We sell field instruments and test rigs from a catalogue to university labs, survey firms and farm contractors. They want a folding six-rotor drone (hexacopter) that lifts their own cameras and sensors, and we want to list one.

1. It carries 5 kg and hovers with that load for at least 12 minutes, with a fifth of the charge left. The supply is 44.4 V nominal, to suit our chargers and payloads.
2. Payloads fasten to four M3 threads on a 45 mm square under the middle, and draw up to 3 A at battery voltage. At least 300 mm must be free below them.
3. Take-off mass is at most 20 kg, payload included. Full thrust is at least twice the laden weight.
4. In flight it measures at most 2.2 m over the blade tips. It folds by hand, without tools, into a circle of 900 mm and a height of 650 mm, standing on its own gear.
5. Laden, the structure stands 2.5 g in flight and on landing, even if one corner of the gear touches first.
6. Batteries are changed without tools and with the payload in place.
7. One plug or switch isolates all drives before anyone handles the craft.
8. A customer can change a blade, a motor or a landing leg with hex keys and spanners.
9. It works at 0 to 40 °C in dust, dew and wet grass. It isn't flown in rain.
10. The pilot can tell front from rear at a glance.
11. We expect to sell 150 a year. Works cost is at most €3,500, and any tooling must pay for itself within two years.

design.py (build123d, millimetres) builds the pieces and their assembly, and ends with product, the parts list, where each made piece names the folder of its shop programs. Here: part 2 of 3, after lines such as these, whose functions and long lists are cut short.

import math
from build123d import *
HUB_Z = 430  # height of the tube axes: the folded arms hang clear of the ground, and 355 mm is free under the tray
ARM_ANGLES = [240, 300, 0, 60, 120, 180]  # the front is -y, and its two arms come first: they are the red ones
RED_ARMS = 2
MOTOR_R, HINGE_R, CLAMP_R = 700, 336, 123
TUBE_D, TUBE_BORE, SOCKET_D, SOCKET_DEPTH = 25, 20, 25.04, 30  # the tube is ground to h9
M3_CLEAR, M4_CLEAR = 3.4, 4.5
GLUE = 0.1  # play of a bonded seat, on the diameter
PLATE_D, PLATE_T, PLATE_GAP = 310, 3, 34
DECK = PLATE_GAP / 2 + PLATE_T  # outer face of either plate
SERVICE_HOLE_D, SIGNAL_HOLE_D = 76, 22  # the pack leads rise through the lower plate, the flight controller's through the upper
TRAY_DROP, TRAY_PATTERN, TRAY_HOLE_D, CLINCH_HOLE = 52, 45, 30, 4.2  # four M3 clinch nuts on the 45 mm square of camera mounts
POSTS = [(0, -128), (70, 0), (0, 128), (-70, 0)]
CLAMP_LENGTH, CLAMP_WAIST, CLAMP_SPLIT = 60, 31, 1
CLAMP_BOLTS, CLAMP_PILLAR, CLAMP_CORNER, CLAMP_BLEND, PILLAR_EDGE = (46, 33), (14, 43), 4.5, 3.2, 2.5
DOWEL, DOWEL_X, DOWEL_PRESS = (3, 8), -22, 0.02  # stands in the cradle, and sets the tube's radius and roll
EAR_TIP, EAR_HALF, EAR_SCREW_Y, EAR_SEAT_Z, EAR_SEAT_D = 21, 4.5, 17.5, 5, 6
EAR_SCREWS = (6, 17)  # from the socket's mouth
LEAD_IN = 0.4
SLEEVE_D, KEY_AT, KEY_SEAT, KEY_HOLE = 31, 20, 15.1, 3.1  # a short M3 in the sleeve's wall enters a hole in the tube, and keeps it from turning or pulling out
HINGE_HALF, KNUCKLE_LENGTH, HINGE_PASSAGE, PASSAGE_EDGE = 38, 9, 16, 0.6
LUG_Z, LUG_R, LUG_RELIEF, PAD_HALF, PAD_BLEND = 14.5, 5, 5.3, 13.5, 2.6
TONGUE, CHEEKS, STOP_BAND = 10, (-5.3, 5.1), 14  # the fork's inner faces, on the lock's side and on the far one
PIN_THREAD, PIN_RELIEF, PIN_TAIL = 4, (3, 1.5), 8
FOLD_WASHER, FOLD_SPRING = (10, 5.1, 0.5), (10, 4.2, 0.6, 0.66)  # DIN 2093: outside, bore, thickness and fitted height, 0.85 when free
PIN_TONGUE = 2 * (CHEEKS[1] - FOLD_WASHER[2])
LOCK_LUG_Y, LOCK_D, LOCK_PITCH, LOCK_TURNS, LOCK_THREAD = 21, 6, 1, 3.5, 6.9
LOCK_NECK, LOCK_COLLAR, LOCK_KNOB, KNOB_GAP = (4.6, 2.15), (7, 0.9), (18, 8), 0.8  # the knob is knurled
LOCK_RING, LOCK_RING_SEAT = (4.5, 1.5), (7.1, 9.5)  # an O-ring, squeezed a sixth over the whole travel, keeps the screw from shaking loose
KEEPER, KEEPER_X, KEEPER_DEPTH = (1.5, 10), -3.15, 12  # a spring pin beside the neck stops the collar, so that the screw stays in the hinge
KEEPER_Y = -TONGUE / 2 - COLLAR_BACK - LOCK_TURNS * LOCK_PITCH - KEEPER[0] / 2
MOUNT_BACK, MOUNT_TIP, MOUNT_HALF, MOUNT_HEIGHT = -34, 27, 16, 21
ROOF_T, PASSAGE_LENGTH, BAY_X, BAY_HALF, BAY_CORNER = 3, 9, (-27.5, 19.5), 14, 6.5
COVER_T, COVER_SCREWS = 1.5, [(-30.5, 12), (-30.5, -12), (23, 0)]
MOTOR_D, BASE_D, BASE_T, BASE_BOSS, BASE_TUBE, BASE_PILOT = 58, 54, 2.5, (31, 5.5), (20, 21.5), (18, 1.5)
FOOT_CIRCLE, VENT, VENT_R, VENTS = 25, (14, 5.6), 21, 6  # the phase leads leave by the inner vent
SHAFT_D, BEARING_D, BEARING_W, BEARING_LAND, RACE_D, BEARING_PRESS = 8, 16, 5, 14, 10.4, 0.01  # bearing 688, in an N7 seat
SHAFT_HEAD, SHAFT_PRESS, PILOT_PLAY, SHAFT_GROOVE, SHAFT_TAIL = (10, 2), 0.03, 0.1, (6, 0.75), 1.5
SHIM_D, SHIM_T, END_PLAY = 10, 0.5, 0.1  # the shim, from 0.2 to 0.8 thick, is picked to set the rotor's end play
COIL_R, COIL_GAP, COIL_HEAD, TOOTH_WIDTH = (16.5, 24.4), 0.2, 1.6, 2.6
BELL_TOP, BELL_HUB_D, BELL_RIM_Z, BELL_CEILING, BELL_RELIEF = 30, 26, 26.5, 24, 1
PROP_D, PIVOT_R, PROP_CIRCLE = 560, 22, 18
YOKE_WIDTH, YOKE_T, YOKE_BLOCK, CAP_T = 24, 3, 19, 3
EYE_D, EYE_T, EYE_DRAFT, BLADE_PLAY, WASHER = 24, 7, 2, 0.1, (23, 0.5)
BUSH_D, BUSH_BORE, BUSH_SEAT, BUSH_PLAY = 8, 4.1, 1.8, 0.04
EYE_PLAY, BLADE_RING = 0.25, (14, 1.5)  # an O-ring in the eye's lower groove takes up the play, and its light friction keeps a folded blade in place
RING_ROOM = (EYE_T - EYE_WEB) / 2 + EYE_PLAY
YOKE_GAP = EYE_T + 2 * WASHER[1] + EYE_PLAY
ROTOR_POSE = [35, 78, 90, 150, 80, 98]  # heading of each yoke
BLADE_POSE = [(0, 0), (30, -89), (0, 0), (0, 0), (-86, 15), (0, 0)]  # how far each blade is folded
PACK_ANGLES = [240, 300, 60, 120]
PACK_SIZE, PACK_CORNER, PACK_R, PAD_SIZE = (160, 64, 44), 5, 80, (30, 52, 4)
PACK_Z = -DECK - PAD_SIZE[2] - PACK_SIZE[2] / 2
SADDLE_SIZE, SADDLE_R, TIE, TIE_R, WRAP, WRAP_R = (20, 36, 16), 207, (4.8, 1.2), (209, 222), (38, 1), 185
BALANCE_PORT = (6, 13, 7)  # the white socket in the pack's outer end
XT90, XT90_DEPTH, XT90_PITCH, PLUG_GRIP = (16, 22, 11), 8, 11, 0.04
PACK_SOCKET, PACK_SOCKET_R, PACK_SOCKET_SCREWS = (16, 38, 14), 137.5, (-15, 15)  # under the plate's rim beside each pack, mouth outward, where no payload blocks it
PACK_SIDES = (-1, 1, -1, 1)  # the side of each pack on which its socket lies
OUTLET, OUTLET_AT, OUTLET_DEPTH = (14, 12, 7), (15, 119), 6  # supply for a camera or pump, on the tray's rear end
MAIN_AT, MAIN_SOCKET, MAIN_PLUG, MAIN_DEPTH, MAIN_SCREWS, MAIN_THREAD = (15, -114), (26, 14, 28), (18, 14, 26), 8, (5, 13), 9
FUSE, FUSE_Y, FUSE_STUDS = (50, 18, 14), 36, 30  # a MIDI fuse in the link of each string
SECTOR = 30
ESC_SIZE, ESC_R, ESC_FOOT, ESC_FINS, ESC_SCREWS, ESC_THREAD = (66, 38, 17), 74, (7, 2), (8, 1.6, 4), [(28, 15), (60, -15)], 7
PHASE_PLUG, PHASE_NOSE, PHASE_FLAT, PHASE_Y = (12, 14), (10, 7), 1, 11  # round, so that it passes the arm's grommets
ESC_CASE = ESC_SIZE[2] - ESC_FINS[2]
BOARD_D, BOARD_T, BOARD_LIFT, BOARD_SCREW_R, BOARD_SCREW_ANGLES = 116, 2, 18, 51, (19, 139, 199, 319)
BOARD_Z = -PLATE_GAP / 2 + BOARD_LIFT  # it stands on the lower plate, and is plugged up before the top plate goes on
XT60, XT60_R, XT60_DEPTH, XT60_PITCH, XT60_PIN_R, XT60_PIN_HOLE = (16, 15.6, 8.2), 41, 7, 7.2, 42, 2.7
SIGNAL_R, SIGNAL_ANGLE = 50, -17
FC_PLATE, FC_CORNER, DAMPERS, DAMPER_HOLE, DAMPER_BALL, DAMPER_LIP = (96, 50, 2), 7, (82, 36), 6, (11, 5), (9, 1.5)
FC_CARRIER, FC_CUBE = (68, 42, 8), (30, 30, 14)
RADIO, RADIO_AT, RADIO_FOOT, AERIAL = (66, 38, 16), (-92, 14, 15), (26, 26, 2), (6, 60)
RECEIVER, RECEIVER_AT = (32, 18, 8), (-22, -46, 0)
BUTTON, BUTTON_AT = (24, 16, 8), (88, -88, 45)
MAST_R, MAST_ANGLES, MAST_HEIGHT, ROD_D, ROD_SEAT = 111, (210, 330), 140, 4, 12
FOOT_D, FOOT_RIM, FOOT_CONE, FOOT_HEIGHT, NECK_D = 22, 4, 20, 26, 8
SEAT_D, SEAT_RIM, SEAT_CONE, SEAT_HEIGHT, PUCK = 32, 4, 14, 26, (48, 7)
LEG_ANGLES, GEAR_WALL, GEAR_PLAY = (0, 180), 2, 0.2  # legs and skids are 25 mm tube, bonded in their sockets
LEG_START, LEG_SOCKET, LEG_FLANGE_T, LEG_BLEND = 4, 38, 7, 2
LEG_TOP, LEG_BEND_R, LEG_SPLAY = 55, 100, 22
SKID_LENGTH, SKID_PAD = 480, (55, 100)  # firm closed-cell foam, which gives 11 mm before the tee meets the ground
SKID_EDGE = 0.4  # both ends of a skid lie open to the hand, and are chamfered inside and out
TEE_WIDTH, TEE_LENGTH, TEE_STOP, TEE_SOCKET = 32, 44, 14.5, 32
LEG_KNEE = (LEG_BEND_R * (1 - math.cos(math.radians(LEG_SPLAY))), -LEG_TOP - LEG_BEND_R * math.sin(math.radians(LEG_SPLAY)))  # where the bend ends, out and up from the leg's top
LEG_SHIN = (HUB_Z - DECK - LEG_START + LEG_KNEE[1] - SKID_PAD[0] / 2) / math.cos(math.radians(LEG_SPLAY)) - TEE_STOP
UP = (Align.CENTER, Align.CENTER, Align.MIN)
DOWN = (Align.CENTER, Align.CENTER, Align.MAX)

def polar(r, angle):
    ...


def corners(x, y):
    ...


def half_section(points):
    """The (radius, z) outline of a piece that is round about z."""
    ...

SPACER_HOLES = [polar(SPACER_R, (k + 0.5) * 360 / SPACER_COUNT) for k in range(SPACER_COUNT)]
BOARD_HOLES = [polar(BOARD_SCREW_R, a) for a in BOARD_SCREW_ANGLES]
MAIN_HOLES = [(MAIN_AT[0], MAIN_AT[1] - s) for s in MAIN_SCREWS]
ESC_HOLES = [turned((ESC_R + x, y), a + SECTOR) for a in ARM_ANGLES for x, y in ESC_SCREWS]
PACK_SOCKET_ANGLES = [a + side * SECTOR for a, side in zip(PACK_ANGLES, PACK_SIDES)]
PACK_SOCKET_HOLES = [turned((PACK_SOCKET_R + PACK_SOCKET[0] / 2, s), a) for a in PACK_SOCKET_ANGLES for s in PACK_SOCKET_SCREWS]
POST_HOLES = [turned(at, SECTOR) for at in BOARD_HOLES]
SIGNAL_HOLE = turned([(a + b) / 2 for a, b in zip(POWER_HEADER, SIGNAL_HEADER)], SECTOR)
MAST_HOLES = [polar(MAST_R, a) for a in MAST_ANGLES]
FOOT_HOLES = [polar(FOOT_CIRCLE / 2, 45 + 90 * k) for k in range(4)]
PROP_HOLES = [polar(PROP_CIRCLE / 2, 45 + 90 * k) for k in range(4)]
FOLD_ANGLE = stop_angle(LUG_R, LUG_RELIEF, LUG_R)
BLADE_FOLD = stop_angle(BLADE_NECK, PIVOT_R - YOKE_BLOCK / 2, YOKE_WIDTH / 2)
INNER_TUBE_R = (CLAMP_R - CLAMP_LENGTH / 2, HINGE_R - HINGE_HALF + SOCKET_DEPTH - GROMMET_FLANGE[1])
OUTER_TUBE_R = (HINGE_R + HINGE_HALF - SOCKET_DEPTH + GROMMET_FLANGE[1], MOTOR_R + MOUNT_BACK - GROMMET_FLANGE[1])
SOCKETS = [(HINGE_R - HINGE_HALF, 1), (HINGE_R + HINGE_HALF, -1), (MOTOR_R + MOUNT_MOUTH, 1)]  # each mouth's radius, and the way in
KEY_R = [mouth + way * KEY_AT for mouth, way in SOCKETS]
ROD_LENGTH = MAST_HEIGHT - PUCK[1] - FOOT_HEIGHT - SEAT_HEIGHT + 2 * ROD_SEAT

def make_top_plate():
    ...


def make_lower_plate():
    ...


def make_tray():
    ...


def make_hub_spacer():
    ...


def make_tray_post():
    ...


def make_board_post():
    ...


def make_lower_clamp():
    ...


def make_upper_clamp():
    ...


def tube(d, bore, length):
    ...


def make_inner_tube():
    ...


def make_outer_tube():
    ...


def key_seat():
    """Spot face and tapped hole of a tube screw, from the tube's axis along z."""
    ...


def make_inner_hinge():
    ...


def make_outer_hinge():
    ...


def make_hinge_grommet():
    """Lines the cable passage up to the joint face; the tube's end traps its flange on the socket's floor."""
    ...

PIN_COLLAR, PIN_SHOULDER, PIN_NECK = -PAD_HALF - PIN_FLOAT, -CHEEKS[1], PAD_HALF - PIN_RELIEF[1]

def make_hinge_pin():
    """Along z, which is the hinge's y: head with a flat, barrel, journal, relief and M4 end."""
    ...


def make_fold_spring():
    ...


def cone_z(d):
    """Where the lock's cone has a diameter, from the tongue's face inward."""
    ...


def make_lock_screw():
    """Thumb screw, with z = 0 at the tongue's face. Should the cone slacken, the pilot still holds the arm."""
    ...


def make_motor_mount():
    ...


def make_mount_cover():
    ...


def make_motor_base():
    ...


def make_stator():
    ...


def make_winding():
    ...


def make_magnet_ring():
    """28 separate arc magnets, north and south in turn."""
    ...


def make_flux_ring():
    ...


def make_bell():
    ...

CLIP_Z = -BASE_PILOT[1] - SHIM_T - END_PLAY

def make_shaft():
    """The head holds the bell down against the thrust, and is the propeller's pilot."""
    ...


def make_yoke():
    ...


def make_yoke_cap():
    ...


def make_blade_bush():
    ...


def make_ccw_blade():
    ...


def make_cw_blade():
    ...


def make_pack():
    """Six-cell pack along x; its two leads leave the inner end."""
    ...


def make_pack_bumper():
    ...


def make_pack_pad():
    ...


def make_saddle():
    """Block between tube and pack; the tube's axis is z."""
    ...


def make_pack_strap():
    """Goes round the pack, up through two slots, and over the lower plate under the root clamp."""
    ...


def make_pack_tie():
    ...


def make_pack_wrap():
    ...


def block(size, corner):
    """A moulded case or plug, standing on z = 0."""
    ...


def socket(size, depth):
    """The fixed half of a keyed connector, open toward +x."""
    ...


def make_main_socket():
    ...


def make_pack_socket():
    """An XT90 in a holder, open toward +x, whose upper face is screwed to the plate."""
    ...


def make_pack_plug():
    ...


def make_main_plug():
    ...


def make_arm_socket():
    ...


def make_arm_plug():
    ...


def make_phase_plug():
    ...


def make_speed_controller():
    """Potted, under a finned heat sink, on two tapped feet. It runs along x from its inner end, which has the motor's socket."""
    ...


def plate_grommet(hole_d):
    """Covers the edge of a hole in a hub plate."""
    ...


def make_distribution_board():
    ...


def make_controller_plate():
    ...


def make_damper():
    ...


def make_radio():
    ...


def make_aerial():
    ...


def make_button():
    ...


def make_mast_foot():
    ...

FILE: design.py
def make_mast_seat():
    with BuildPart() as seat:
        revolve(half_section([(0, 0), (SEAT_D / 2, 0), (SEAT_D / 2, -SEAT_RIM), (NECK_D / 2, -SEAT_CONE), (NECK_D / 2, -SEAT_HEIGHT), (0, -SEAT_HEIGHT)]), Axis.Z)
        with Locations((0, 0, -SEAT_HEIGHT)):
            Cylinder((ROD_D + GLUE) / 2, ROD_SEAT, align=UP, mode=Mode.SUBTRACT)
    return seat.part


def make_puck():
    with BuildPart() as puck:
        with BuildSketch(Plane.XZ):
            with BuildLine():
                Polyline((0, PUCK[1]), (0, 0), (PUCK[0] / 2, 0), (PUCK[0] / 2, 2))
                TangentArc((0, PUCK[1]), (PUCK[0] / 2, 2), tangent=(1, 0))
            make_face()
        revolve(axis=Axis.Z)
    return puck.part


# ================================================================ landing gear
def gear_socket(depth):
    """Bore, lead-in and tube screw of a leg's socket, from its mouth on z = 0 downward."""
    r = (TUBE_D + GEAR_PLAY) / 2
    with BuildPart() as cuts:
        Cylinder(r, depth, align=DOWN)
        Cone(r, r + LEAD_IN, LEAD_IN, align=DOWN)
        with Locations(Pos(0, 0, -KEY_AT) * Rot(-90, 0, 0)):
            add(key_seat())
    return cuts.part


def make_leg_block():
    """Shares the four screws of a root clamp; the socket points down."""
    with BuildPart() as block:
        with BuildSketch():
            RectangleRounded(CLAMP_LENGTH, CLAMP_PILLAR[1], CLAMP_CORNER)
        extrude(amount=-LEG_FLANGE_T)
        Cylinder(SLEEVE_D / 2, LEG_START + LEG_SOCKET, align=DOWN)
        fillet([e for e in block.edges().filter_by(GeomType.CIRCLE) if e.is_closed and abs(e.center().Z + LEG_FLANGE_T) < 0.01], LEG_BLEND)
        with Locations(Pos(0, 0, -LEG_START - LEG_SOCKET) * Rot(0, 180, 0)):
            add(gear_socket(LEG_SOCKET), mode=Mode.SUBTRACT)
        with Locations(*corners(*CLAMP_BOLTS)):
            Hole(M3_CLEAR / 2)
    return block.part


def make_tee():
    """The skid runs along y, the leg along z."""
    with BuildPart() as tee:
        with BuildSketch(Plane.XZ):
            Circle(TEE_WIDTH / 2)
            Rectangle(TEE_WIDTH, TEE_WIDTH / 2, align=(Align.CENTER, Align.MIN))
        extrude(amount=TEE_LENGTH / 2, both=True)
        Cylinder(SLEEVE_D / 2, TEE_STOP + TEE_SOCKET, align=UP)
        Cylinder((TUBE_D + GEAR_PLAY) / 2, TEE_LENGTH, rotation=(90, 0, 0), mode=Mode.SUBTRACT)
        with Locations((0, 0, TEE_STOP + TEE_SOCKET)):
            add(gear_socket(TEE_SOCKET), mode=Mode.SUBTRACT)
    return tee.part


SHIN = Pos(LEG_KNEE[0], 0, LEG_KNEE[1]) * Rot(0, -LEG_SPLAY, 0)
LEG_KEYS = (LEG_SOCKET - KEY_AT, TEE_SOCKET - KEY_AT)  # from the top and from the foot


def make_leg():
    """Runs down from the origin, and bends out toward +x."""
    with BuildPart() as leg:
        with BuildLine() as path:
            Line((0, 0, 0), (0, 0, -LEG_TOP))
            TangentArc((0, 0, -LEG_TOP), SHIN.position, tangent=(0, 0, -1))
            Line(SHIN.position, (SHIN * Pos(0, 0, -LEG_SHIN)).position)
        with BuildSketch():
            Circle(TUBE_D / 2)
            Circle(TUBE_D / 2 - GEAR_WALL, mode=Mode.SUBTRACT)
        sweep(path=path.line)
        with Locations(Pos(0, 0, -LEG_KEYS[0]), SHIN * Pos(0, 0, LEG_KEYS[1] - LEG_SHIN)):
            Cylinder(KEY_HOLE / 2, TUBE_D, rotation=(-90, 0, 0), align=UP, mode=Mode.SUBTRACT)
    return leg.part


def make_skid():
    with BuildPart() as skid:
        add(tube(TUBE_D, TUBE_D - 2 * GEAR_WALL, SKID_LENGTH))
        chamfer(skid.edges().filter_by(GeomType.CIRCLE), SKID_EDGE)
    return skid.part


def make_skid_pad():
    return tube(SKID_PAD[0], TUBE_D, SKID_PAD[1])


# ================================================================ standard parts
def screw(d, length, button=True):
    """ISO 7380 button head, or ISO 4762 cap head."""
    head_d, head_t, key = ({3: (5.7, 1.65, 2), 4: (7.6, 2.2, 2.5)} if button else {3: (5.5, 3, 2.5)})[d]
    crown = [(head_d / 2, 0.15 * head_t), (0.42 * head_d, 0.55 * head_t), (0.22 * head_d, head_t)] if button else [(head_d / 2, head_t - 0.3), (head_d / 2 - 0.3, head_t)]
    with BuildPart() as part:
        revolve(half_section([(0, -length), (0.38 * d, -length), (d / 2, 0.12 * d - length), (d / 2, 0), (head_d / 2, 0), *crown, (0, head_t)]), Axis.Z)
        with BuildSketch(Plane.XY.offset(head_t)):
            RegularPolygon(key / 2, 6, major_radius=False)
        extrude(amount=-0.55 * head_t, mode=Mode.SUBTRACT)
    return part.part


def lock_nut():
    d, flats, hexagon, high = 4, 7, 3.2, 5  # ISO 10511 M4
    with BuildPart() as nut:
        with BuildSketch():
            RegularPolygon(flats / 2, 6, major_radius=False)
        extrude(amount=hexagon)
        Cylinder(0.45 * flats, high, align=UP)
        Hole(d / 2)
    return nut.part


def clinch_nut():
    with BuildPart() as nut:
        Cylinder(3.15, 1.5, align=UP)
        Cylinder(CLINCH_HOLE / 2, 0.9, align=DOWN)
        Hole(1.5)
    return nut.part


def dowel(d, length):
    with BuildPart() as pin:
        Cylinder(d / 2, length, align=UP)
        chamfer(pin.edges().filter_by(GeomType.CIRCLE), d / 10)
    return pin.part


def o_ring(bore, cord):
    with BuildPart() as ring:
        Torus((bore + cord) / 2, cord / 2)
    return ring.part


def e_clip(groove, outside, thick):
    with BuildPart() as clip:  # DIN 6799, open toward +x
        with BuildSketch():
            Circle(outside / 2)
            Circle(groove / 2, mode=Mode.SUBTRACT)
            Rectangle(outside, 0.85 * groove, align=(Align.MIN, Align.CENTER), mode=Mode.SUBTRACT)
        extrude(amount=thick)
    return clip.part


# ================================================================ places
HUB = Pos(0, 0, HUB_Z)
FLIP = Rot(180, 0, 0)
ALONG_Y = Rot(-90, 0, 0)
ARMS = [HUB * Rot(0, 0, a) for a in ARM_ANGLES]
CLAMPS = [arm * Pos(CLAMP_R, 0, 0) for arm in ARMS]
HINGES = [arm * Pos(HINGE_R, 0, 0) for arm in ARMS]
MOUNTS = [arm * Pos(MOTOR_R, 0, 0) for arm in ARMS]
COVERS = [mount * Pos(0, 0, -MOUNT_HEIGHT / 2 - COVER_T) for mount in MOUNTS]
MOTORS = [mount * Pos(0, 0, MOUNT_HEIGHT / 2) for mount in MOUNTS]
ROTORS = [motor * Rot(0, 0, pose - a) for motor, pose, a in zip(MOTORS, ROTOR_POSE, ARM_ANGLES)]
YOKES = [rotor * Pos(0, 0, BELL_TOP) for rotor in ROTORS]
PIVOTS = [yoke * Rot(0, 0, side) * Pos(PIVOT_R, 0, YOKE_T) for yoke in YOKES for side in (0, 180)]
BLADES = [pivot * Pos(0, 0, WASHER[1] + EYE_PLAY + EYE_T / 2) * Rot(0, 0, BLADE_POSE[k // 2][k % 2]) for k, pivot in enumerate(PIVOTS)]
BEARING_Z = (-BASE_PILOT[1], BASE_TUBE[1] - BEARING_W)
SOCKET_SCREW_X = [x + way * s for x, way in SOCKETS for s in EAR_SCREWS]
PINS = [at * Pos(0, 0, -LUG_Z) * ALONG_Y for at in HINGES]
LOCKS = [at * Pos(0, -TONGUE / 2, LUG_Z) * ALONG_Y for at in HINGES]
PACKS = [HUB * Rot(0, 0, a) for a in PACK_ANGLES]
TOP, UNDER = HUB * Pos(0, 0, DECK), HUB * Pos(0, 0, -DECK)
MASTS = [TOP * Pos(*at) for at in MAST_HOLES]
FC = TOP * Pos(0, 0, DAMPER_BALL[1] + FC_PLATE[2])
MAIN = UNDER * Pos(*MAIN_AT, -MAIN_SOCKET[2] / 2) * Rot(0, 0, -90)
LEG_BLOCKS = [UNDER * Rot(0, 0, a) * Pos(CLAMP_R, 0, 0) for a in LEG_ANGLES]
LEGS = [at * Pos(0, 0, -LEG_START) for at in LEG_BLOCKS]
TEES = [at * SHIN * Pos(0, 0, -LEG_SHIN - TEE_STOP) for at in LEGS]
GEAR_KEYS = [key * ALONG_Y * Pos(0, 0, KEY_SEAT) for leg, tee in zip(LEGS, TEES) for key in (leg * Pos(0, 0, -LEG_KEYS[0]), tee * Pos(0, 0, TEE_STOP + LEG_KEYS[1]))]
SECTORS = [arm * Rot(0, 0, SECTOR) for arm in ARMS]
ESCS = [at * Pos(ESC_R, 0, -PLATE_GAP / 2) for at in SECTORS]
PHASE_PLUGS = [at * Pos(0, PHASE_Y, ESC_FOOT[1] + ESC_CASE / 2) for at in ESCS]
BOARD = HUB * Rot(0, 0, SECTOR) * Pos(0, 0, BOARD_Z)
PACK_BAYS = [HUB * Rot(0, 0, a) for a in PACK_SOCKET_ANGLES]
PACK_SOCKETS = [at * Pos(PACK_SOCKET_R, 0, -DECK - PACK_SOCKET[2] / 2) for at in PACK_BAYS]
PACK_PLUGS = [at * Pos(PACK_SOCKET[0], 0, 0) for at in PACK_SOCKETS]
OUTLET_PLACE = UNDER * Pos(*OUTLET_AT, OUTLET[2] / 2 - TRAY_DROP) * Rot(0, 0, 90)
FUSES = [UNDER * Pos(0, side * FUSE_Y, -TRAY_DROP) for side in (-1, 1)]
XT60_Z = BOARD_Z + BOARD_T + XT60[2] / 2
RADIO_PLACE, RECEIVER_PLACE, BUTTON_PLACE = (TOP * Pos(x, y) * Rot(0, 0, turn) for x, y, turn in (RADIO_AT, RECEIVER_AT, BUTTON_AT))

if __name__ == "__main__":
    top_plate, lower_plate, tray, hub_spacer, tray_post = make_top_plate(), make_lower_plate(), make_tray(), make_hub_spacer(), make_tray_post()
    lower_clamp, upper_clamp, inner_hinge, outer_hinge = make_lower_clamp(), make_upper_clamp(), make_inner_hinge(), make_outer_hinge()
    inner_tube, outer_tube, grommet, wrap = make_inner_tube(), make_outer_tube(), make_hinge_grommet(), make_pack_wrap()
    hinge_pin, lock_screw, mount, cover, esc = make_hinge_pin(), make_lock_screw(), make_motor_mount(), make_mount_cover(), make_speed_controller()
    base, stator, winding, magnets, flux_ring, bell, shaft = make_motor_base(), make_stator(), make_winding(), make_magnet_ring(), make_flux_ring(), make_bell(), make_shaft()
    inner_ring, outer_ring, shim = tube(10.6, SHAFT_D, BEARING_W), tube(BEARING_D, 10.8, BEARING_W), tube(SHIM_D, SHAFT_D + 0.1, SHIM_T)
    yoke, yoke_cap, bush, washer = make_yoke(), make_yoke_cap(), make_blade_bush(), tube(WASHER[0], BUSH_D + BLADE_PLAY, WASHER[1])
    ccw_blade, cw_blade, blade_ring = make_ccw_blade(), make_cw_blade(), o_ring(*BLADE_RING)
    pack, bumper, pad, saddle, strap, tie, pack_plug = make_pack(), make_pack_bumper(), make_pack_pad(), make_saddle(), make_pack_strap(), make_pack_tie(), make_pack_plug()
    board_post, arm_socket, arm_plug, fuse = make_board_post(), make_arm_socket(), make_arm_plug(), block(FUSE, 3)
    damper, mast_foot, mast_rod, mast_seat, puck = make_damper(), make_mast_foot(), tube(ROD_D, 2, ROD_LENGTH), make_mast_seat(), make_puck()
    leg_block, tee, skid_pad = make_leg_block(), make_tee(), make_skid_pad()
    leg, skid = make_leg(), make_skid()
    m3x5, m3x6, m3x8, m3x10, m3x20, m3x30 = (screw(3, length) for length in (5, 6, 8, 10, 20, 30))
    m3x10_cap, m3x16_cap, m4x8, m4x20, m4_nut = screw(3, 10, button=False), screw(3, 16, button=False), screw(4, 8), screw(4, 20), lock_nut()
    fold_washer, fold_spring, lock_ring, keeper = tube(*FOLD_WASHER), make_fold_spring(), o_ring(*LOCK_RING), tube(KEEPER[0], 0.9, KEEPER[1])
    root_dowel, tray_nut, shaft_clip = dowel(*DOWEL), clinch_nut(), e_clip(SHAFT_GROOVE[0], 12, 0.7)
    pack_socket, balance_port, phase_plug = make_pack_socket(), socket(BALANCE_PORT, BALANCE_PORT[0] - 1), make_phase_plug()
    bolts, plain_clamps = corners(*CLAMP_BOLTS), [UNDER * Rot(0, 0, a) * Pos(CLAMP_R, 0, 0) for a in PACK_ANGLES]

    assembly = Compound(children=[
        UNDER * lower_plate,  # Lower plate-1
        TOP * Pos(0, 0, -PLATE_T) * top_plate,  # Top plate-1
        *[UNDER * Pos(*at, PLATE_T) * hub_spacer for at in SPACER_HOLES],  # Hub spacer
        *[side * Pos(*at) * turn * m3x8 for side, turn in ((UNDER, FLIP), (TOP, Pos())) for at in SPACER_HOLES],  # Spacer screw
        *[at * lower_clamp for at in CLAMPS],  # Lower clamp
        *[at * Pos(DOWEL_X, 0, -PLATE_GAP / 2) * root_dowel for at in CLAMPS],  # Root dowel
        *[at * FLIP * upper_clamp for at in CLAMPS],  # Upper clamp
        *[at * Pos(*xy, DECK) * m3x30 for at in CLAMPS for xy in bolts],  # Clamp bolt
        *[at * Pos(*xy) * FLIP * m3x8 for at in plain_clamps for xy in bolts],  # Clamp screw
        UNDER * Pos(0, 0, -TRAY_DROP - PLATE_T) * tray,  # Tray-1
        *[UNDER * Pos(*at, -TRAY_DROP) * tray_nut for at in corners(TRAY_PATTERN, TRAY_PATTERN)],  # Tray nut
        *[UNDER * Pos(*at, -TRAY_DROP) * tray_post for at in POSTS],  # Tray post
        *[UNDER * Pos(*at, z) * turn * m3x8 for z, turn in ((PLATE_T, Pos()), (-TRAY_DROP - PLATE_T, FLIP)) for at in POSTS],  # Post screw
        *[arm * Pos(INNER_TUBE_R[0], 0, 0) * inner_tube for arm in ARMS],  # Inner tube
        *[arm * Pos(OUTER_TUBE_R[0], 0, 0) * outer_tube for arm in ARMS],  # Outer tube
        *[at * inner_hinge for at in HINGES[:RED_ARMS]],  # Red inner hinge
        *[at * inner_hinge for at in HINGES[RED_ARMS:]],  # Black inner hinge
        *[at * outer_hinge for at in HINGES[:RED_ARMS]],  # Red outer hinge
        *[at * outer_hinge for at in HINGES[RED_ARMS:]],  # Black outer hinge
        *[at * Rot(0, turn, 0) * Pos(0, 0, HINGE_HALF - SOCKET_DEPTH) * grommet for at in HINGES for turn in (-90, 90)],  # Hinge grommet
        *[at * hinge_pin for at in PINS],  # Hinge pin
        *[at * Pos(0, 0, z) * fold_washer for at in PINS for z in (PIN_SHOULDER, PIN_TONGUE / 2)],  # Fold washer
        *[at * Pos(0, 0, PAD_HALF + z) * fold_spring for at in PINS for z in (0, FOLD_SPRING[2])],  # Fold spring
        *[at * Pos(0, 0, PAD_HALF + FOLD_SPRING[2] + FOLD_SPRING[3]) * m4_nut for at in PINS],  # Pin nut
        *[at * lock_screw for at in LOCKS[:RED_ARMS]],  # Red lock screw
        *[at * lock_screw for at in LOCKS[RED_ARMS:]],  # Black lock screw
        *[at * Pos(0, 0, -LOCK_THREAD - LOCK_NECK[1] / 2) * lock_ring for at in LOCKS],  # Lock ring
        *[at * Pos(KEEPER_X, KEEPER_Y, LUG_Z + LUG_R - KEEPER[1]) * keeper for at in HINGES],  # Lock keeper
        *[arm * Pos(r, 0, KEY_SEAT) * m3x5 for arm in ARMS for r in KEY_R],  # Tube screw
        *[arm * Pos(x, -EAR_SCREW_Y, EAR_SEAT_Z) * m3x10_cap for arm in ARMS for x in SOCKET_SCREW_X],  # Socket screw
        *[at * mount for at in MOUNTS[:RED_ARMS]],  # Red motor mount
        *[at * mount for at in MOUNTS[RED_ARMS:]],  # Black motor mount
        *[at * Pos(MOUNT_BACK, 0, 0) * Rot(0, -90, 0) * grommet for at in MOUNTS],  # Mount grommet
        *[at * cover for at in COVERS[:RED_ARMS]],  # Red mount cover
        *[at * cover for at in COVERS[RED_ARMS:]],  # Black mount cover
        *[at * Pos(*xy) * FLIP * m3x6 for at in COVERS for xy in COVER_SCREWS],  # Cover screw
        *[at * esc for at in ESCS],  # Speed controller
        *[UNDER * Pos(*at) * FLIP * m3x8 for at in ESC_HOLES],  # Controller screw
        *[at * phase_plug for at in PHASE_PLUGS],  # Phase plug
        *[at * base for at in MOTORS],  # Motor base
        *[at * Pos(*xy, -ROOF_T) * FLIP * m3x8 for at in MOTORS for xy in FOOT_HOLES],  # Motor screw
        *[at * Pos(0, 0, BASE_BOSS[1]) * stator for at in MOTORS],  # Stator
        *[at * Pos(0, 0, BASE_BOSS[1]) * winding for at in MOTORS],  # Winding
        *[at * Pos(0, 0, z) * outer_ring for at in MOTORS for z in BEARING_Z],  # Bearing outer ring
        *[at * Pos(0, 0, z) * inner_ring for at in ROTORS for z in BEARING_Z],  # Bearing inner ring
        *[at * shaft for at in ROTORS],  # Shaft
        *[at * Pos(0, 0, BEARING_Z[0] - SHIM_T) * shim for at in ROTORS],  # Shaft shim
        *[at * Pos(0, 0, CLIP_Z) * FLIP * shaft_clip for at in ROTORS],  # Shaft clip
        *[at * bell for at in ROTORS],  # Bell
        *[at * flux_ring for at in ROTORS],  # Flux ring
        *[at * Pos(0, 0, BASE_BOSS[1]) * magnets for at in ROTORS],  # Magnet ring
        *[at * yoke for at in YOKES],  # Yoke
        *[at * Pos(0, 0, YOKE_T + YOKE_GAP) * yoke_cap for at in YOKES],  # Yoke cap
        *[at * Pos(*xy, YOKE_T + YOKE_GAP + CAP_T) * m3x20 for at in YOKES for xy in PROP_HOLES],  # Yoke screw
        *[at * Pos(0, 0, -BUSH_SEAT) * bush for at in PIVOTS],  # Blade bush
        *[at * Pos(0, 0, z) * washer for at in PIVOTS for z in (0, YOKE_GAP - WASHER[1])],  # Blade washer
        *[at * Pos(0, 0, WASHER[1] + RING_ROOM / 2) * blade_ring for at in PIVOTS],  # Blade ring
        *[at * Pos(0, 0, YOKE_GAP + CAP_T) * m4x20 for at in PIVOTS],  # Blade screw
        *[at * Pos(0, 0, -YOKE_T) * FLIP * Rot(0, 0, 30) * m4_nut for at in PIVOTS],  # Blade nut
        *[at * ccw_blade for k, at in enumerate(BLADES) if k // 2 % 2 == 0],  # CCW blade
        *[at * cw_blade for k, at in enumerate(BLADES) if k // 2 % 2 == 1],  # CW blade
        *[at * Pos(PACK_R, 0, PACK_Z) * pack for at in PACKS],  # Pack
        *[at * Pos(PACK_R + PACK_SIZE[0] - BALANCE_PORT[0], 0, PACK_Z) * balance_port for at in PACKS],  # Balance socket
        *[at * Pos(PACK_R + PACK_SIZE[0], 0, PACK_Z) * Rot(0, -90, 90) * bumper for at in PACKS],  # Pack bumper
        *[at * Pos(CLAMP_R, 0, -DECK - PAD_SIZE[2]) * pad for at in PACKS],  # Pack pad
        *[at * Pos(SADDLE_R, 0, 0) * Rot(0, 90, 90) * saddle for at in PACKS],  # Saddle
        *[at * Pos(CLAMP_R, 0, 0) * strap for at in PACKS],  # Pack strap
        *[at * Pos(WRAP_R, 0, 0) * wrap for at in PACKS],  # Pack wrap
        *[at * Pos(r, 0, 0) * tie for at in PACKS for r in TIE_R],  # Pack tie
        *[at * pack_plug for at in PACK_PLUGS],  # Pack plug
        *[at * pack_socket for at in PACK_SOCKETS],  # Pack socket
        *[UNDER * Pos(*at, PLATE_T) * m3x10 for at in PACK_SOCKET_HOLES],  # Pack socket screw
        *[at * fuse for at in FUSES],  # String fuse
        OUTLET_PLACE * socket(OUTLET, OUTLET_DEPTH),  # Payload socket-1
        UNDER * plate_grommet(SERVICE_HOLE_D),  # Edge grommet-1
        TOP * Pos(*SIGNAL_HOLE, -PLATE_T) * plate_grommet(SIGNAL_HOLE_D),  # Signal grommet-1
        MAIN * make_main_socket(),  # Main socket-1
        MAIN * Pos(MAIN_SOCKET[0], 0, 0) * make_main_plug(),  # Main plug-1
        *[UNDER * Pos(*at, PLATE_T) * m3x10 for at in MAIN_HOLES],  # Main socket screw
        BOARD * make_distribution_board(),  # Distribution board-1
        *[UNDER * Pos(*at, PLATE_T) * board_post for at in POST_HOLES],  # Board post
        *[UNDER * Pos(*at) * FLIP * m3x8 for at in POST_HOLES],  # Board post screw
        *[BOARD * Pos(*at, BOARD_T) * m3x8 for at in BOARD_HOLES],  # Board screw
        *[at * Pos(XT60_R, 0, XT60_Z) * arm_socket for at in SECTORS],  # Arm socket
        *[at * Pos(XT60_R + XT60[0], 0, XT60_Z) * arm_plug for at in SECTORS],  # Arm plug
        *[TOP * Pos(*at) * damper for at in corners(*DAMPERS)],  # Damper
        FC * Pos(0, 0, -FC_PLATE[2]) * make_controller_plate(),  # Controller plate-1
        FC * block(FC_CARRIER, 4),  # Controller carrier-1
        FC * Pos(0, 0, FC_CARRIER[2]) * block(FC_CUBE, 3),  # Flight controller-1
        RADIO_PLACE * make_radio(),  # Telemetry radio-1
        RADIO_PLACE * Pos(0, RADIO[1] / 2, RADIO_FOOT[2] + RADIO[2] / 2) * ALONG_Y * make_aerial(),  # Aerial-1
        RECEIVER_PLACE * block(RECEIVER, 2),  # Receiver-1
        BUTTON_PLACE * make_button(),  # Arming button-1
        *[at * mast_foot for at in MASTS],  # Mast foot
        *[at * Pos(0, 0, -PLATE_T) * FLIP * m4x8 for at in MASTS],  # Mast screw
        *[at * Pos(0, 0, FOOT_HEIGHT - ROD_SEAT) * mast_rod for at in MASTS],  # Mast rod
        *[at * Pos(0, 0, MAST_HEIGHT - PUCK[1]) * mast_seat for at in MASTS],  # Mast seat
        *[at * Pos(0, 0, MAST_HEIGHT - PUCK[1]) * puck for at in MASTS],  # Satellite receiver
        *[at * leg_block for at in LEG_BLOCKS],  # Leg block
        *[at * Pos(*xy, -LEG_FLANGE_T) * FLIP * m3x16_cap for at in LEG_BLOCKS for xy in bolts],  # Leg screw
        *[at * leg for at in LEGS],  # Leg
        *[at * m3x5 for at in GEAR_KEYS],  # Gear screw
        *[at * tee for at in TEES],  # Tee
        *[at * Pos(0, -SKID_LENGTH / 2, 0) * ALONG_Y * skid for at in TEES],  # Skid
        *[at * Pos(0, y, 0) * ALONG_Y * skid_pad for at in TEES for y in (-SKID_LENGTH / 2, SKID_LENGTH / 2 - SKID_PAD[1])],  # Skid pad
    ])

    # ============================================================ pieces
    RED, BLACK, CARBON = "#c8141c anodised aluminium", "#18181a anodised aluminium", "#2a2b2e plastic"
    ALU, SHEET, LAMINATE = "aluminium 6061-T6", "aluminium 5052-H32", "phenolic laminate"

    STATOR = "wound stator 52 x 16, 24 slots, 140 rpm/V, 44.4 V 1800 W, with a sleeved lead of 800 mm"
    PACK = "lithium polymer battery 6S 22.2 V 8 Ah 25 C, with leads of 230 mm, balance socket, protection and thermistor"

    def made(folder, material, finish):
        return {"folder": folder, "material": material, "finish": finish}

    def unit(name, finish, grams, material="ABS", **more):
        return {"bought": name, "finish": finish, "material": material, "grams": grams, **more}

    def carbon_tube(d, bore, length):
        return unit(f"ground carbon fibre tube {d} x {bore}, cut to {length:.0f}" + " and drilled" * (d == TUBE_D), CARBON, round(1.55e-3 * math.pi / 4 * (d * d - bore * bore) * length, 1), "carbon fibre")

    pieces = {
        "Lower plate": made("lower_plate", LAMINATE, CARBON), "Top plate": made("top_plate", LAMINATE, CARBON),
        "Tray": made("tray", SHEET, BLACK), "Controller plate": made("controller_plate", LAMINATE, CARBON),
        "Hub spacer": made("hub_spacer", ALU, "aluminium"), "Tray post": made("tray_post", ALU, "aluminium"), "Board post": made("board_post", ALU, "aluminium"),
        "Lower clamp": made("lower_clamp", ALU, RED), "Upper clamp": made("upper_clamp", ALU, RED),
        **{f"{colour} {name}": made(name.replace(" ", "_"), material, finish) for colour, finish in (("Red", RED), ("Black", BLACK))
           for name, material in (("inner hinge", ALU), ("outer hinge", ALU), ("lock screw", "aluminium 7075-T6"), ("motor mount", ALU), ("mount cover", SHEET))},
        "Hinge pin": made("hinge_pin", "stainless steel 420", "stainless steel"),
        "Motor base": made("motor_base", ALU, BLACK), "Bell": made("bell", ALU, BLACK),
        "Flux ring": made("flux_ring", "mild steel S235", "#18181a paint"), "Shaft": made("shaft", "stainless steel 420", "stainless steel"),
        "Yoke": made("yoke", "aluminium 7075-T6", BLACK), "Yoke cap": made("yoke_cap", "aluminium 7075-T6", BLACK), "Blade bush": made("blade_bush", "brass C360", "brass"),
        "CCW blade": made("ccw_blade", "PA6-GF30", "#1c1e20 plastic"), "CW blade": made("cw_blade", "PA6-GF30", "#1c1e20 plastic"),
        "Pack bumper": made("pack_bumper", "TPE", "#9a9c90 plastic"), "Pack pad": made("pack_pad", "foam", "black rubber"), "Saddle": made("saddle", "foam", "#e0bf7c plastic"),

        "Distribution board": made("distribution_board", "FR4", "black plastic"),
        "Mast foot": made("mast_foot", ALU, BLACK), "Mast seat": made("mast_seat", ALU, BLACK),
        "Leg": made("leg", ALU, BLACK), "Skid": made("skid", ALU, BLACK),
        "Leg block": made("leg_block", ALU, BLACK), "Tee": made("tee", ALU, BLACK), "Skid pad": made("skid_pad", "foam", "black rubber"),
        "Inner tube": carbon_tube(TUBE_D, TUBE_BORE, INNER_TUBE_R[1] - INNER_TUBE_R[0]), "Outer tube": carbon_tube(TUBE_D, TUBE_BORE, OUTER_TUBE_R[1] - OUTER_TUBE_R[0]),
        "Mast rod": carbon_tube(ROD_D, 2, ROD_LENGTH),
        "Stator": unit(STATOR, "steel", 146, "electrical steel M270-35A"), "Winding": unit(STATOR, "copper", 70, "copper"),
        "Magnet ring": unit("set of 28 arc magnets NdFeB N45SH, 16 x 4.9 x 1.45", "nickel", 24, "NdFeB"),
        "Bearing outer ring": {"bought": "BEARING 688"}, "Bearing inner ring": {"bought": "BEARING 688"},
        "Shaft shim": unit("shim washer 8 x 10 x 0.5", "brass", 0.12, "brass C260"), "Blade washer": unit("acetal thrust washer 8 x 23 x 0.5", "black plastic", 0.26, "acetal"),
        "Fold washer": unit("fibre friction washer 5 x 10 x 0.5", "#5a3a22 plastic", 0.04, "phenolic laminate"),
        "Fold spring": unit("disc spring DIN 2093 10 x 4.2 x 0.6", "stainless steel", 0.3, "stainless spring steel 301"),
        "Lock keeper": unit("spring pin ISO 8752 1.5 x 10", "stainless steel", 0.09, "stainless spring steel 301"),
        "Speed controller": unit("sensorless brushless speed controller 12S 60 A, potted, with bus capacitors, heat sink and current limit", "#2c2e32 anodised aluminium", 72, ALU,
                                 threads=[{"male": False, "d": 3, "pitch": 0.5, "from": [x, y, 0], "to": [x, y, ESC_THREAD]} for x, y in ESC_SCREWS]),
        "Phase plug": unit("round three-pole plug 40 A, keyed", "black plastic", 5, "PA6"),
        "Pack": unit(PACK, "#151716 plastic", 1049), "Balance socket": unit(PACK, "white plastic", 1, "PA6"),
        "Pack strap": unit("hook-and-loop strap 25 mm", "#d9d6c6 plastic", 9, "fabric"), "Pack tie": unit("releasable cable tie 4.8 x 370", "white plastic", 2, "PA6", flexible=True),
        "Pack wrap": unit("hook-and-loop strap 38 mm", "#202222 plastic", 10, "fabric"),
        **{name: unit("flanged cable grommet 16 x 13", "black rubber", 1, "rubber EPDM") for name in ("Hinge grommet", "Mount grommet")},
        "Edge grommet": unit("edge grommet strip for 3 mm plate, 239 long", "black rubber", 2.7, "rubber EPDM"),
        "Signal grommet": unit("cable grommet 22 x 20 for 3 mm plate", "black rubber", 0.8, "rubber EPDM"),
        "Pack socket": unit("XT90 socket 90 A in a screw-on holder", "black plastic", 14, "PA6",
                            threads=[{"male": False, "d": 3, "pitch": 0.5, "from": [PACK_SOCKET[0] / 2, s, PACK_SOCKET[2] / 2], "to": [PACK_SOCKET[0] / 2, s, PACK_SOCKET[2] / 2 - MAIN_THREAD]} for s in PACK_SOCKET_SCREWS]),
        "Payload socket": unit("XT30 socket 15 A", "black plastic", 2, "PA6"),
        "Pack plug": unit("XT90 plug 90 A", "black plastic", 8, "PA6"), "String fuse": unit("MIDI fuse 100 A 58 V in a covered holder", "black plastic", 26, "PA6"),
        "Main socket": unit("anti-spark loop connector 180 A 60 V", "black plastic", 20, "PA6",
                            threads=[{"male": False, "d": 3, "pitch": 0.5, "from": [s, 0, MAIN_SOCKET[2] / 2], "to": [s, 0, MAIN_SOCKET[2] / 2 - MAIN_THREAD]} for s in MAIN_SCREWS]),
        "Main plug": unit("anti-spark loop plug 180 A 60 V", "#e8b810 plastic", 18, "PA6"),
        "Arm socket": unit("XT60PW board socket 60 A", "#e8b810 plastic", 4, "PA6"), "Arm plug": unit("XT60 plug 60 A", "#e8b810 plastic", 4, "PA6"),
        "Damper": unit("ball damper 11 mm", "black rubber", 0.8, "silicone"),
        "Controller carrier": unit("flight controller with carrier, 5 V 3 W", "#1e2630 plastic", 40), "Flight controller": unit("flight controller with carrier, 5 V 3 W", "#f08a14 plastic", 33),
        "Telemetry radio": unit("telemetry radio with aerial, 5 V 2 W", "white plastic", 55), "Aerial": unit("telemetry radio with aerial, 5 V 2 W", "black plastic", 6),
        "Receiver": unit("radio control receiver 5 V 0.5 W", "#3f7f9f plastic", 8), "Arming button": unit("arming button with lamp, 5 V", "#f0e2e2 plastic", 5),
        "Satellite receiver": unit("GNSS receiver with compass, 5 V 0.5 W", "#e4e6e8 plastic", 24),
        # Every screw that goes into metal and has no lock nut is set with medium thread locker.
        **{name: {"bought": "ISO7380 M3x8"} for name in ("Spacer screw", "Clamp screw", "Post screw", "Board post screw", "Board screw", "Motor screw", "Controller screw")},
        **{name: {"bought": "ISO7380 M3x10"} for name in ("Main socket screw", "Pack socket screw")}, **{name: {"bought": "ISO7380 M3x5"} for name in ("Tube screw", "Gear screw")},
        "Clamp bolt": {"bought": "ISO7380 M3x30"}, "Socket screw": {"bought": "ISO4762 M3x10"}, "Cover screw": {"bought": "ISO7380 M3x6"}, "Leg screw": {"bought": "ISO4762 M3x16"},
        "Yoke screw": {"bought": "ISO7380 M3x20", "finish": "blackened steel"}, "Tray nut": {"bought": "CLINCH M3"}, "Root dowel": {"bought": "ISO2338 3x8"},
        "Mast screw": {"bought": "ISO7380 M4x8"}, "Blade screw": {"bought": "ISO7380 M4x20"}, "Blade nut": {"bought": "ISO10511 M4"}, "Pin nut": {"bought": "ISO10511 M4"},
        "Shaft clip": {"bought": "DIN6799 6"}, "Lock ring": {"bought": "ORING 4.5x1.5"}, "Blade ring": {"bought": "ORING 14x1.5"},
    }
    pieces["Hinge pin"]["threads"] = [{"male": True, "d": PIN_THREAD, "pitch": 0.7, "from": [0, 0, PAD_HALF + PIN_TAIL], "to": [0, 0, PAD_HALF]}]
    for colour in ("Red", "Black"):
        pieces[f"{colour} lock screw"]["threads"] = [{"male": True, "d": LOCK_D, "pitch": LOCK_PITCH, "from": [0, 0, cone_z(LOCK_D)], "to": [0, 0, -LOCK_THREAD]}]
        pieces[f"{colour} inner hinge"]["threads"] = [{"male": False, "d": LOCK_D, "pitch": LOCK_PITCH, "from": [0, LOCK_RING_SEAT[1] - LOCK_LUG_Y, LUG_Z], "to": [0, CHEEKS[0], LUG_Z]}]

    def point(place, *xyz):
        return [round(v, 3) for v in (place * Pos(*xyz)).position]

    def way(place, *xyz):
        return [round(v, 5) for v in ((place * Pos(*xyz)).position - place.position).normalized()]

    def each(name, count, k=0):
        """The k-th set of count copies."""
        return [f"{name}-{k * count + i + 1}" for i in range(count)]

    def coloured(name, k):
        return f"Red {name}-{k + 1}" if k < RED_ARMS else f"Black {name}-{k + 1 - RED_ARMS}"

    def put(copies, direction=None, travel=30, **more):
        step = {"put": [copies] if isinstance(copies, str) else copies, **more}
        return {**step, "from": list(direction), "travel": travel} if direction else step

    ABOVE, BELOW = (0, 0, 1), (0, 0, -1)
    bodies, joins, joints, stops, drives, cables, arm_steps, phase_steps, plug_steps, propeller_steps = {"frame": []}, [], [], [], [], [], [], [], [], []
    stowed = []  # for each arm: the yoke across the tube, and both blades swept back along it

    # ============================================================ arms: bodies, joints and how each is built
    for k, arm in enumerate(ARMS):
        n, out, inward, left, right = k + 1, way(arm, 1, 0, 0), way(arm, -1, 0, 0), way(arm, 0, 1, 0), way(arm, 0, -1, 0)
        fork, tongue, lock, box, lid = (coloured(name, k) for name in ("inner hinge", "outer hinge", "lock screw", "motor mount", "mount cover"))
        socket_screws, outers, inners = each("Socket screw", 6, k), each("Bearing outer ring", 2, k), each("Bearing inner ring", 2, k)
        blades, washers, bushes = each(("CCW blade", "CW blade")[k % 2], 2, k // 2), each("Blade washer", 4, k), each("Blade bush", 2, k)
        grommets, fold_washers, tube_screws, blade_rings = each("Hinge grommet", 2, k), each("Fold washer", 2, k), each("Tube screw", 3, k), each("Blade ring", 2, k)
        stowed.append({f"rotor {n}": (-1) ** k * (ARM_ANGLES[k] + 90 - ROTOR_POSE[k]) % 360, f"blade {n}a": 90 - BLADE_POSE[k][0], f"blade {n}b": -90 - BLADE_POSE[k][1]})
        bodies[f"lock {n}"] = [lock, f"Lock ring-{n}"]
        bodies[f"arm {n}"] = [tongue, box, lid, grommets[1], *socket_screws[2:], *tube_screws[1:], *outers, *each("Cover screw", 3, k), *each("Motor screw", 4, k),
                              *[f"{name}-{n}" for name in ("Outer tube", "Mount grommet", "Motor base", "Stator", "Winding")]]
        bodies[f"rotor {n}"] = [*inners, *washers, *blade_rings, *bushes, *each("Yoke screw", 4, k), *each("Blade screw", 2, k), *each("Blade nut", 2, k),
                                *[f"{name}-{n}" for name in ("Shaft", "Shaft shim", "Shaft clip", "Bell", "Flux ring", "Magnet ring", "Yoke", "Yoke cap")]]
        joins += [[f"Lower clamp-{n}", f"Inner tube-{n}", "clamp"], [f"Upper clamp-{n}", f"Inner tube-{n}", "clamp"], [fork, f"Inner tube-{n}", "clamp"],
                  [tongue, f"Outer tube-{n}", "clamp"], [box, f"Outer tube-{n}", "clamp"], [f"Root dowel-{n}", f"Lower clamp-{n}", "press"], [f"Lock keeper-{n}", fork, "press"],
                  [grommets[0], fork, "press"], [grommets[1], tongue, "press"], [f"Mount grommet-{n}", box, "press"],
                  [f"Stator-{n}", f"Motor base-{n}", "glue"], *[[ring, f"Motor base-{n}", "press"] for ring in outers],
                  *[[ring, f"Shaft-{n}", "press"] for ring in inners],  # a push fit, so that the bell comes out for new bearings
                  [f"Shaft-{n}", f"Bell-{n}", "press"], [f"Flux ring-{n}", f"Bell-{n}", "glue"], [f"Magnet ring-{n}", f"Flux ring-{n}", "glue"],
                  [f"Shaft clip-{n}", f"Shaft-{n}", "snap"], [f"Arm socket-{n}", "Distribution board-1", "solder"],
                  [f"Phase plug-{n}", f"Speed controller-{n}", "press"], [f"Arm plug-{n}", f"Arm socket-{n}", "press"]]  # all plugs hold by their sprung contacts
        joints += [
            {"name": f"lock {n}", "type": "screw", "on": "frame", "moves": f"lock {n}", "at": point(HINGES[k], 0, 0, LUG_Z), "axis": right, "pitch": LOCK_PITCH,
             "range": [0, 360 * LOCK_TURNS], "holds_by": [f"Lock ring-{n}", fork]},
            {"name": f"fold {n}", "type": "hinge", "on": "frame", "moves": f"arm {n}", "at": point(HINGES[k], 0, 0, -LUG_Z), "axis": left, "range": [0, FOLD_ANGLE],
             "after": {f"lock {n}": 360 * LOCK_TURNS, **stowed[k]}, "holds_by": [fold_washers[1], tongue]},
            {"name": f"rotor {n}", "type": "hinge", "on": f"arm {n}", "moves": f"rotor {n}", "at": point(MOTORS[k], 0, 0, 0), "axis": (ABOVE, BELOW)[k % 2]}]
        stops += [{"joint": f"fold {n}", "at": end, "between": [tongue, fork]} for end in (0, FOLD_ANGLE)]
        stops.append({"joint": f"lock {n}", "at": 360 * LOCK_TURNS, "between": [lock, f"Lock keeper-{n}"]})
        # 0.068 N m an ampere. A laden hover takes 0.85 N m at 3450 rpm (9 A/mm2 in the coils, 13 kPa in the gap); full throttle gives 70 N with 2 N m at 5300 rpm (29 kPa).
        drives.append({"joint": f"rotor {n}", "by": [f"Stator-{n}", f"Magnet ring-{n}"], "rated": 1.1, "peak": 2.3, "speed": 5300 * 6, "brake": False})
        for i, side in enumerate("ab"):
            name, pose = f"blade {n}{side}", BLADE_POSE[k][i]
            bodies[name] = [blades[i]]
            joints.append({"name": name, "type": "hinge", "on": f"rotor {n}", "moves": name, "at": point(BLADES[2 * k + i], 0, 0, 0), "axis": ABOVE,
                           "range": [-BLADE_FOLD - pose, BLADE_FOLD - pose], "holds_by": [blade_rings[i], blades[i]]})
            stops += [{"joint": name, "at": end - pose, "between": [blades[i], f"Yoke-{n}"]} for end in (-BLADE_FOLD, BLADE_FOLD)]
        # The magnets are bonded in one by one. The finished bell is balanced to G6.3 with putty inside its rim.
        # The shaft enters the upper bearing while a sleeve, up through the empty lower seat, backs its inner ring.
        # The lower bearing follows under a punch that bears on both its rings, with the base held by its rim and the shaft's head on the anvil.
        # The motor's lead goes down through the mount's roof and is drawn through each part of the arm as that is added; it comes out the same way, plug and all.
        arm_steps += [
            {"group": f"bell {n}", "steps": [put(f"Bell-{n}"), put(f"Shaft-{n}", ABOVE, 45), put(f"Flux ring-{n}", BELOW, 35), put(f"Magnet ring-{n}", BELOW, 35)]},
            {"group": f"motor {n}", "steps": [
                put(f"Motor base-{n}"), put([outers[1], inners[1]], ABOVE, 10), put([f"Stator-{n}", f"Winding-{n}"], ABOVE, 25), put(f"@bell {n}", ABOVE, 40),
                put([outers[0], inners[0]], BELOW, 10), put(f"Shaft shim-{n}", BELOW, 10), put(f"Shaft clip-{n}", way(ROTORS[k], -1, 0, 0), 40)]},
            {"group": f"tongue {n}", "steps": [put(tongue), put(grommets[1], out, 45)]},
            {"group": f"lock {n}", "steps": [put(lock), put(f"Lock ring-{n}", left, 20)]},
            {"group": f"arm {n}", "steps": [
                put(box), put(f"Mount grommet-{n}", inward, 45), put(f"@motor {n}", ABOVE, 20), put(each("Motor screw", 4, k), BELOW, 40),
                put(f"Outer tube-{n}", inward, 40), put(f"@tongue {n}", inward, 40), put(tube_screws[1:], ABOVE, 15), put(socket_screws[2:], ABOVE, 30),
                put(fork, inward, 20), put(grommets[0], inward, 45), put(fold_washers, BELOW, 15), put(f"Hinge pin-{n}", right, 45),
                *[put(spring, left, 15) for spring in each("Fold spring", 2, k)], put(f"Pin nut-{n}", left, 15),
                put(f"@lock {n}", right, 30), put(f"Lock keeper-{n}", ABOVE, 15), put(f"Inner tube-{n}", inward, 40), put(tube_screws[0], ABOVE, 15), put(socket_screws[:2], ABOVE, 30),
                put(lid, BELOW, 20), put(each("Cover screw", 3, k), BELOW, 15)]},
            put(f"@arm {n}", ABOVE, 60)]
        phase_steps.append(put(f"Phase plug-{n}", path=[[(PHASE_NOSE[1] + 0.5) * v for v in way(SECTORS[k], -1, 0, 0)], [0, 0, 50]]))
        plug_steps.append(put(f"Arm plug-{n}", path=[[(XT60_DEPTH + 2) * v for v in way(SECTORS[k], 1, 0, 0)], [0, 0, 40]]))
        # Blades are weighed and paired, and each propeller is balanced on a mandrel to 3 g mm. Its nuts are tightened to 1.5 N m on the bushes.
        propeller_steps += [
            {"group": f"propeller {n}", "steps": [
                put(f"Yoke-{n}"), put(bushes, ABOVE, 15), put(washers[::2], ABOVE, 15), put(blade_rings, ABOVE, 15), put(blades[0], ABOVE, 30), put(blades[1], ABOVE, 30),
                put(washers[1::2], ABOVE, 15), put(f"Yoke cap-{n}", ABOVE, 15), put(each("Blade screw", 2, k), ABOVE, 25), put(each("Blade nut", 2, k), BELOW, 15)]},
            put(f"@propeller {n}", ABOVE, 30), put(each("Yoke screw", 4, k), ABOVE, 25)]

    # ============================================================ hub: joins and order
    pack_steps, gear_steps = [], []
    for k, at in enumerate(PACKS):
        n, ties = k + 1, each("Pack tie", 2, k)
        inner = f"Inner tube-{ARM_ANGLES.index(PACK_ANGLES[k]) + 1}"
        joins += [[f"Pack pad-{n}", "Lower plate-1", "glue"], [f"Saddle-{n}", inner, "glue"], [f"Pack bumper-{n}", f"Pack-{n}", "glue"], [f"Pack plug-{n}", f"Pack socket-{n}", "press"],
                  [f"Pack strap-{n}", f"Pack-{n}", "tie"], *[[t, held, "tie"] for t in (*ties, f"Pack wrap-{n}") for held in (f"Pack-{n}", inner)]]
        pack_steps += [{"group": f"pack {n}", "steps": [put([f"Pack-{n}", f"Balance socket-{n}"]), put(f"Pack bumper-{n}", way(at, 1, 0, 0), 20)]}, put(f"@pack {n}", way(at, 1, 0, 0), PACK_SIZE[0]),
                       put([f"Pack strap-{n}", f"Pack wrap-{n}"], in_place="wound"), put(ties, in_place="tied"), put(f"Pack plug-{n}", way(PACK_BAYS[k], 1, 0, 0), 30)]
    for k, at in enumerate(TEES):
        n, pads, keys = k + 1, each("Skid pad", 2, k), each("Gear screw", 2, k)
        joins += [[f"Leg-{n}", f"Leg block-{n}", "glue"], [f"Leg-{n}", f"Tee-{n}", "glue"], [f"Skid-{n}", f"Tee-{n}", "glue"], *[[p, f"Skid-{n}", "glue"] for p in pads],
                  [f"Mast rod-{n}", f"Mast foot-{n}", "glue"], [f"Mast rod-{n}", f"Mast seat-{n}", "glue"], [f"Satellite receiver-{n}", f"Mast seat-{n}", "glue"]]
        gear_steps += [{"group": f"skid {n}", "steps": [put(f"Tee-{n}"), put(f"Skid-{n}", way(at, 0, 1, 0), SKID_LENGTH), put(f"Leg-{n}", way(at, 0, 0, 1), 40), put(keys[1], way(at, 0, 1, 0), 15),
                                                         put(pads[0], way(at, 0, -1, 0), SKID_PAD[1] + 10), put(pads[1], way(at, 0, 1, 0), SKID_PAD[1] + 10)]},
                       put(f"@skid {n}", BELOW, 50), put(keys[0], way(at, 0, 1, 0), 15)]
    joins += [["Main plug-1", "Main socket-1", "press"], ["Edge grommet-1", "Lower plate-1", "snap"], ["Signal grommet-1", "Top plate-1", "snap"], ["Controller carrier-1", "Controller plate-1", "glue"],
              *[[d, plate, "snap"] for d in each("Damper", 4) for plate in ("Top plate-1", "Controller plate-1")], *[[nut, "Tray-1", "press"] for nut in each("Tray nut", 4)],
              *[[f"{name}-1", "Top plate-1", "glue"] for name in ("Telemetry radio", "Receiver", "Arming button")],
              *[[f, "Tray-1", "glue"] for f in (*each("String fuse", 2), "Payload socket-1")]]  # avionics, fuse holders and foam are stuck down with double-sided tape
    order = [
        put("Lower plate-1"), put("Edge grommet-1", ABOVE), put(each("Lower clamp", 6), ABOVE), put(each("Root dowel", 6), ABOVE), put(each("Clamp screw", 16), BELOW),
        put(each("Leg block", 2), BELOW), put(each("Leg screw", 8), BELOW, 60), put(each("Hub spacer", 12), ABOVE), put(each("Spacer screw", 12), BELOW),
        put(each("Board post", 4), ABOVE), put(each("Board post screw", 4), BELOW), put(each("Tray post", 4), BELOW), put(each("Post screw", 4), ABOVE), *gear_steps,
        put(["Main socket-1", *each("Pack socket", 4)], BELOW, 60), put([*each("Main socket screw", 2), *each("Pack socket screw", 8)], ABOVE),
        put(each("Speed controller", 6), ABOVE, 40), put(each("Controller screw", 12), BELOW), *arm_steps, *phase_steps,
        {"group": "board", "steps": [put("Distribution board-1"), put(each("Arm socket", 6), ABOVE)]}, put("@board", ABOVE, 40), put(each("Board screw", 4), ABOVE), *plug_steps,
        put(each("Upper clamp", 6), ABOVE),
        {"group": "deck", "steps": [
            put("Top plate-1"), put("Signal grommet-1", ABOVE), put(each("Mast foot", 2), ABOVE), put(each("Mast screw", 2), BELOW), put(each("Damper", 4), ABOVE), put("Controller plate-1", ABOVE),
            put(["Controller carrier-1", "Flight controller-1"], ABOVE), put(["Receiver-1", "Arming button-1"], ABOVE)]},
        put("@deck", ABOVE), put(each("Clamp bolt", 24), ABOVE, 40), put(each("Spacer screw", 12, 1), ABOVE), put(["Telemetry radio-1", "Aerial-1"], ABOVE),
        put(each("Mast rod", 2), ABOVE), put(each("Mast seat", 2), ABOVE), put(each("Satellite receiver", 2), ABOVE), put([*each("Pack pad", 4), *each("Saddle", 4)], BELOW),
        {"group": "tray", "steps": [put("Tray-1"), put(each("Tray nut", 4), ABOVE), put([*each("String fuse", 2), "Payload socket-1"], ABOVE)]}, put("@tray", BELOW, 90),
        put(each("Post screw", 4, 1), BELOW), *pack_steps, *propeller_steps, put("Main plug-1", (0, -1, 0))]

    # ============================================================ electrics
    # 44.4 V rail (50.4 V charged): a front and a rear string, each board minus > left pack > 100 A fuse > right pack > main socket (10 AWG; 25 A in a laden hover, 90 A for seconds).
    # Both pass the main plug, which is the stop and cuts all six drives, to the distribution board (8 AWG; 50 A, and 180 A for seconds).
    # Each speed controller (60 A) has an XT60 on two 12 AWG leads and a twin throttle lead. It is set to draw 30 A and to turn 5300 rpm at most, whatever the charge, and shuts off on a short.
    # No battery lead enters an arm: only the motor's three 14 AWG phase leads (13 A in a hover, 34 A peak), in one braided sleeve that ends in a keyed plug.
    # The payload socket takes 44.4 V through a 5 A fuse on the board (16 AWG).
    # 5 V rail: the board's 3 A regulator feeds the flight controller, which feeds and reads both satellite receivers, the telemetry radio, the control receiver and the arming button.
    # There are no brakes, encoders or fans.
    def lead(d, colour, *stations):
        """A station is (place, point, direction), and may end in its body."""
        cables.append({"d": d, "finish": f"{colour} rubber", "through": [[s[3] if len(s) > 3 else "frame", point(s[0], *s[1]), way(s[0], *s[2])] for s in stations]})

    X, BACK, Y, FRONT = (1, 0, 0), (-1, 0, 0), (0, 1, 0), (0, -1, 0)
    PLUS, MINUS = 1, -1  # the side of every plug and socket, along its own y, on which each pole lies
    WIRE = {PLUS: "red", MINUS: "black"}
    board_top, esc_end, crotch = BOARD_Z + BOARD_T, ESC_R + ESC_SIZE[0], MOUNT_BACK + 1
    for k, (arm, sector) in enumerate(zip(ARMS, SECTORS)):
        outer = f"arm {k + 1}"
        # The sleeve lies in waves in both tubes: 25 mm of slack, of which the hinge draws 21 as it folds.
        inside, outside = ([(start + 35 * i, 0, 6 * (-1) ** i * (0 < i < count)) for i in range(count + 1)] for start, count in ((HINGE_R - 225, 6), (HINGE_R + 22, 8)))
        lead(7, "black", (PHASE_PLUGS[k], (-PHASE_PLUG[1], 0, 0), BACK), (arm, (36, 21, -7), FRONT), (arm, (57, 0, -4), (1, 0, 0.1)), (arm, (90, 0, 0), X),
             *[(arm, at, X) for at in inside], *[(arm, at, X, outer) for at in outside], (MOUNTS[k], (crotch, 0, 0), X, outer))
        for (y, z), colour in zip(((-1.7, -1), (0, 1.9), (1.7, -1)), ("red", "black", "yellow")):
            lead(3, colour, (MOUNTS[k], (crotch, y, z), X, outer), (MOTORS[k], (-VENT_R, 2 * y, 1), ABOVE, outer), (MOTORS[k], (-VENT_R, 2 * y, BASE_BOSS[1] - COIL_HEAD - 0.5), ABOVE, outer))
        for pole, colour in WIRE.items():
            y = pole * XT60_PITCH / 2
            lead(4, colour, (sector, (esc_end, y, -12), X), (sector, (esc_end + 12, y, 0), ABOVE), (sector, (esc_end, y, 12), BACK), (sector, (XT60_R + 2 * XT60[0], y, XT60_Z), BACK))
        x, y = polar(SIGNAL_R, SIGNAL_ANGLE)
        lead(2, "white", (sector, (ESC_R, y, -6), BACK), (sector, (x + 14, y, 6), ABOVE), (sector, (x + 7, y, 15), BACK), (sector, (x, y, board_top), BELOW))

    # Each pack's own two leads pass under its socket and loop back to the plug, which pulls outward from under the rim.
    for at, bay, plug_place, side in zip(PACKS, PACK_BAYS, PACK_PLUGS, PACK_SIDES):
        for pole, colour in WIRE.items():
            y, z, drop = pole * XT90_PITCH / 2, PACK_Z - 3.5 * pole, 32.5 + 2.5 * pole
            lead(5, colour, (at, (PACK_R, -8 * side, z), BACK), (at, (PACK_R - 25, 17 * side, z), (0, side, 0)), (bay, (PACK_R, 0, z - 3), (1, 0, -0.4)),
                 (plug_place, (XT90[0], y, -drop), X), (plug_place, (XT90[0] + drop / 2, y, -drop / 2), ABOVE), (plug_place, (XT90[0], y, 0), BACK))

    def from_socket(n, pole, sag=0):
        """The harness lead of one pole of a pack's socket, on its way in under the plate."""
        return [(PACK_BAYS[n - 1], (r, 3.3 * pole, -DECK - 8 - z), BACK) for r, z in ((PACK_SOCKET_R, 0), (115, 0), (65, sag))]

    def to_pad(at):
        return [(BOARD, (*at, z), ABOVE) for z in (-7, 0)]

    main_x, main_y, main_z = MAIN_AT[0], MAIN_AT[1], -DECK - MAIN_SOCKET[2] / 2
    to_main = ([(HUB, (20, -15, -41), (-1, 0, -0.4)), (HUB, (1, -36, -47), FRONT), (HUB, (3, -84, -46), (0.25, -1, 0.1)), (HUB, (main_x, main_y, main_z - 10), FRONT)],
               [(HUB, (0, -22, -37), FRONT), (HUB, (4, -84, -38), (0.25, -1, 0)), (HUB, (main_x, main_y, main_z - 4), FRONT)])
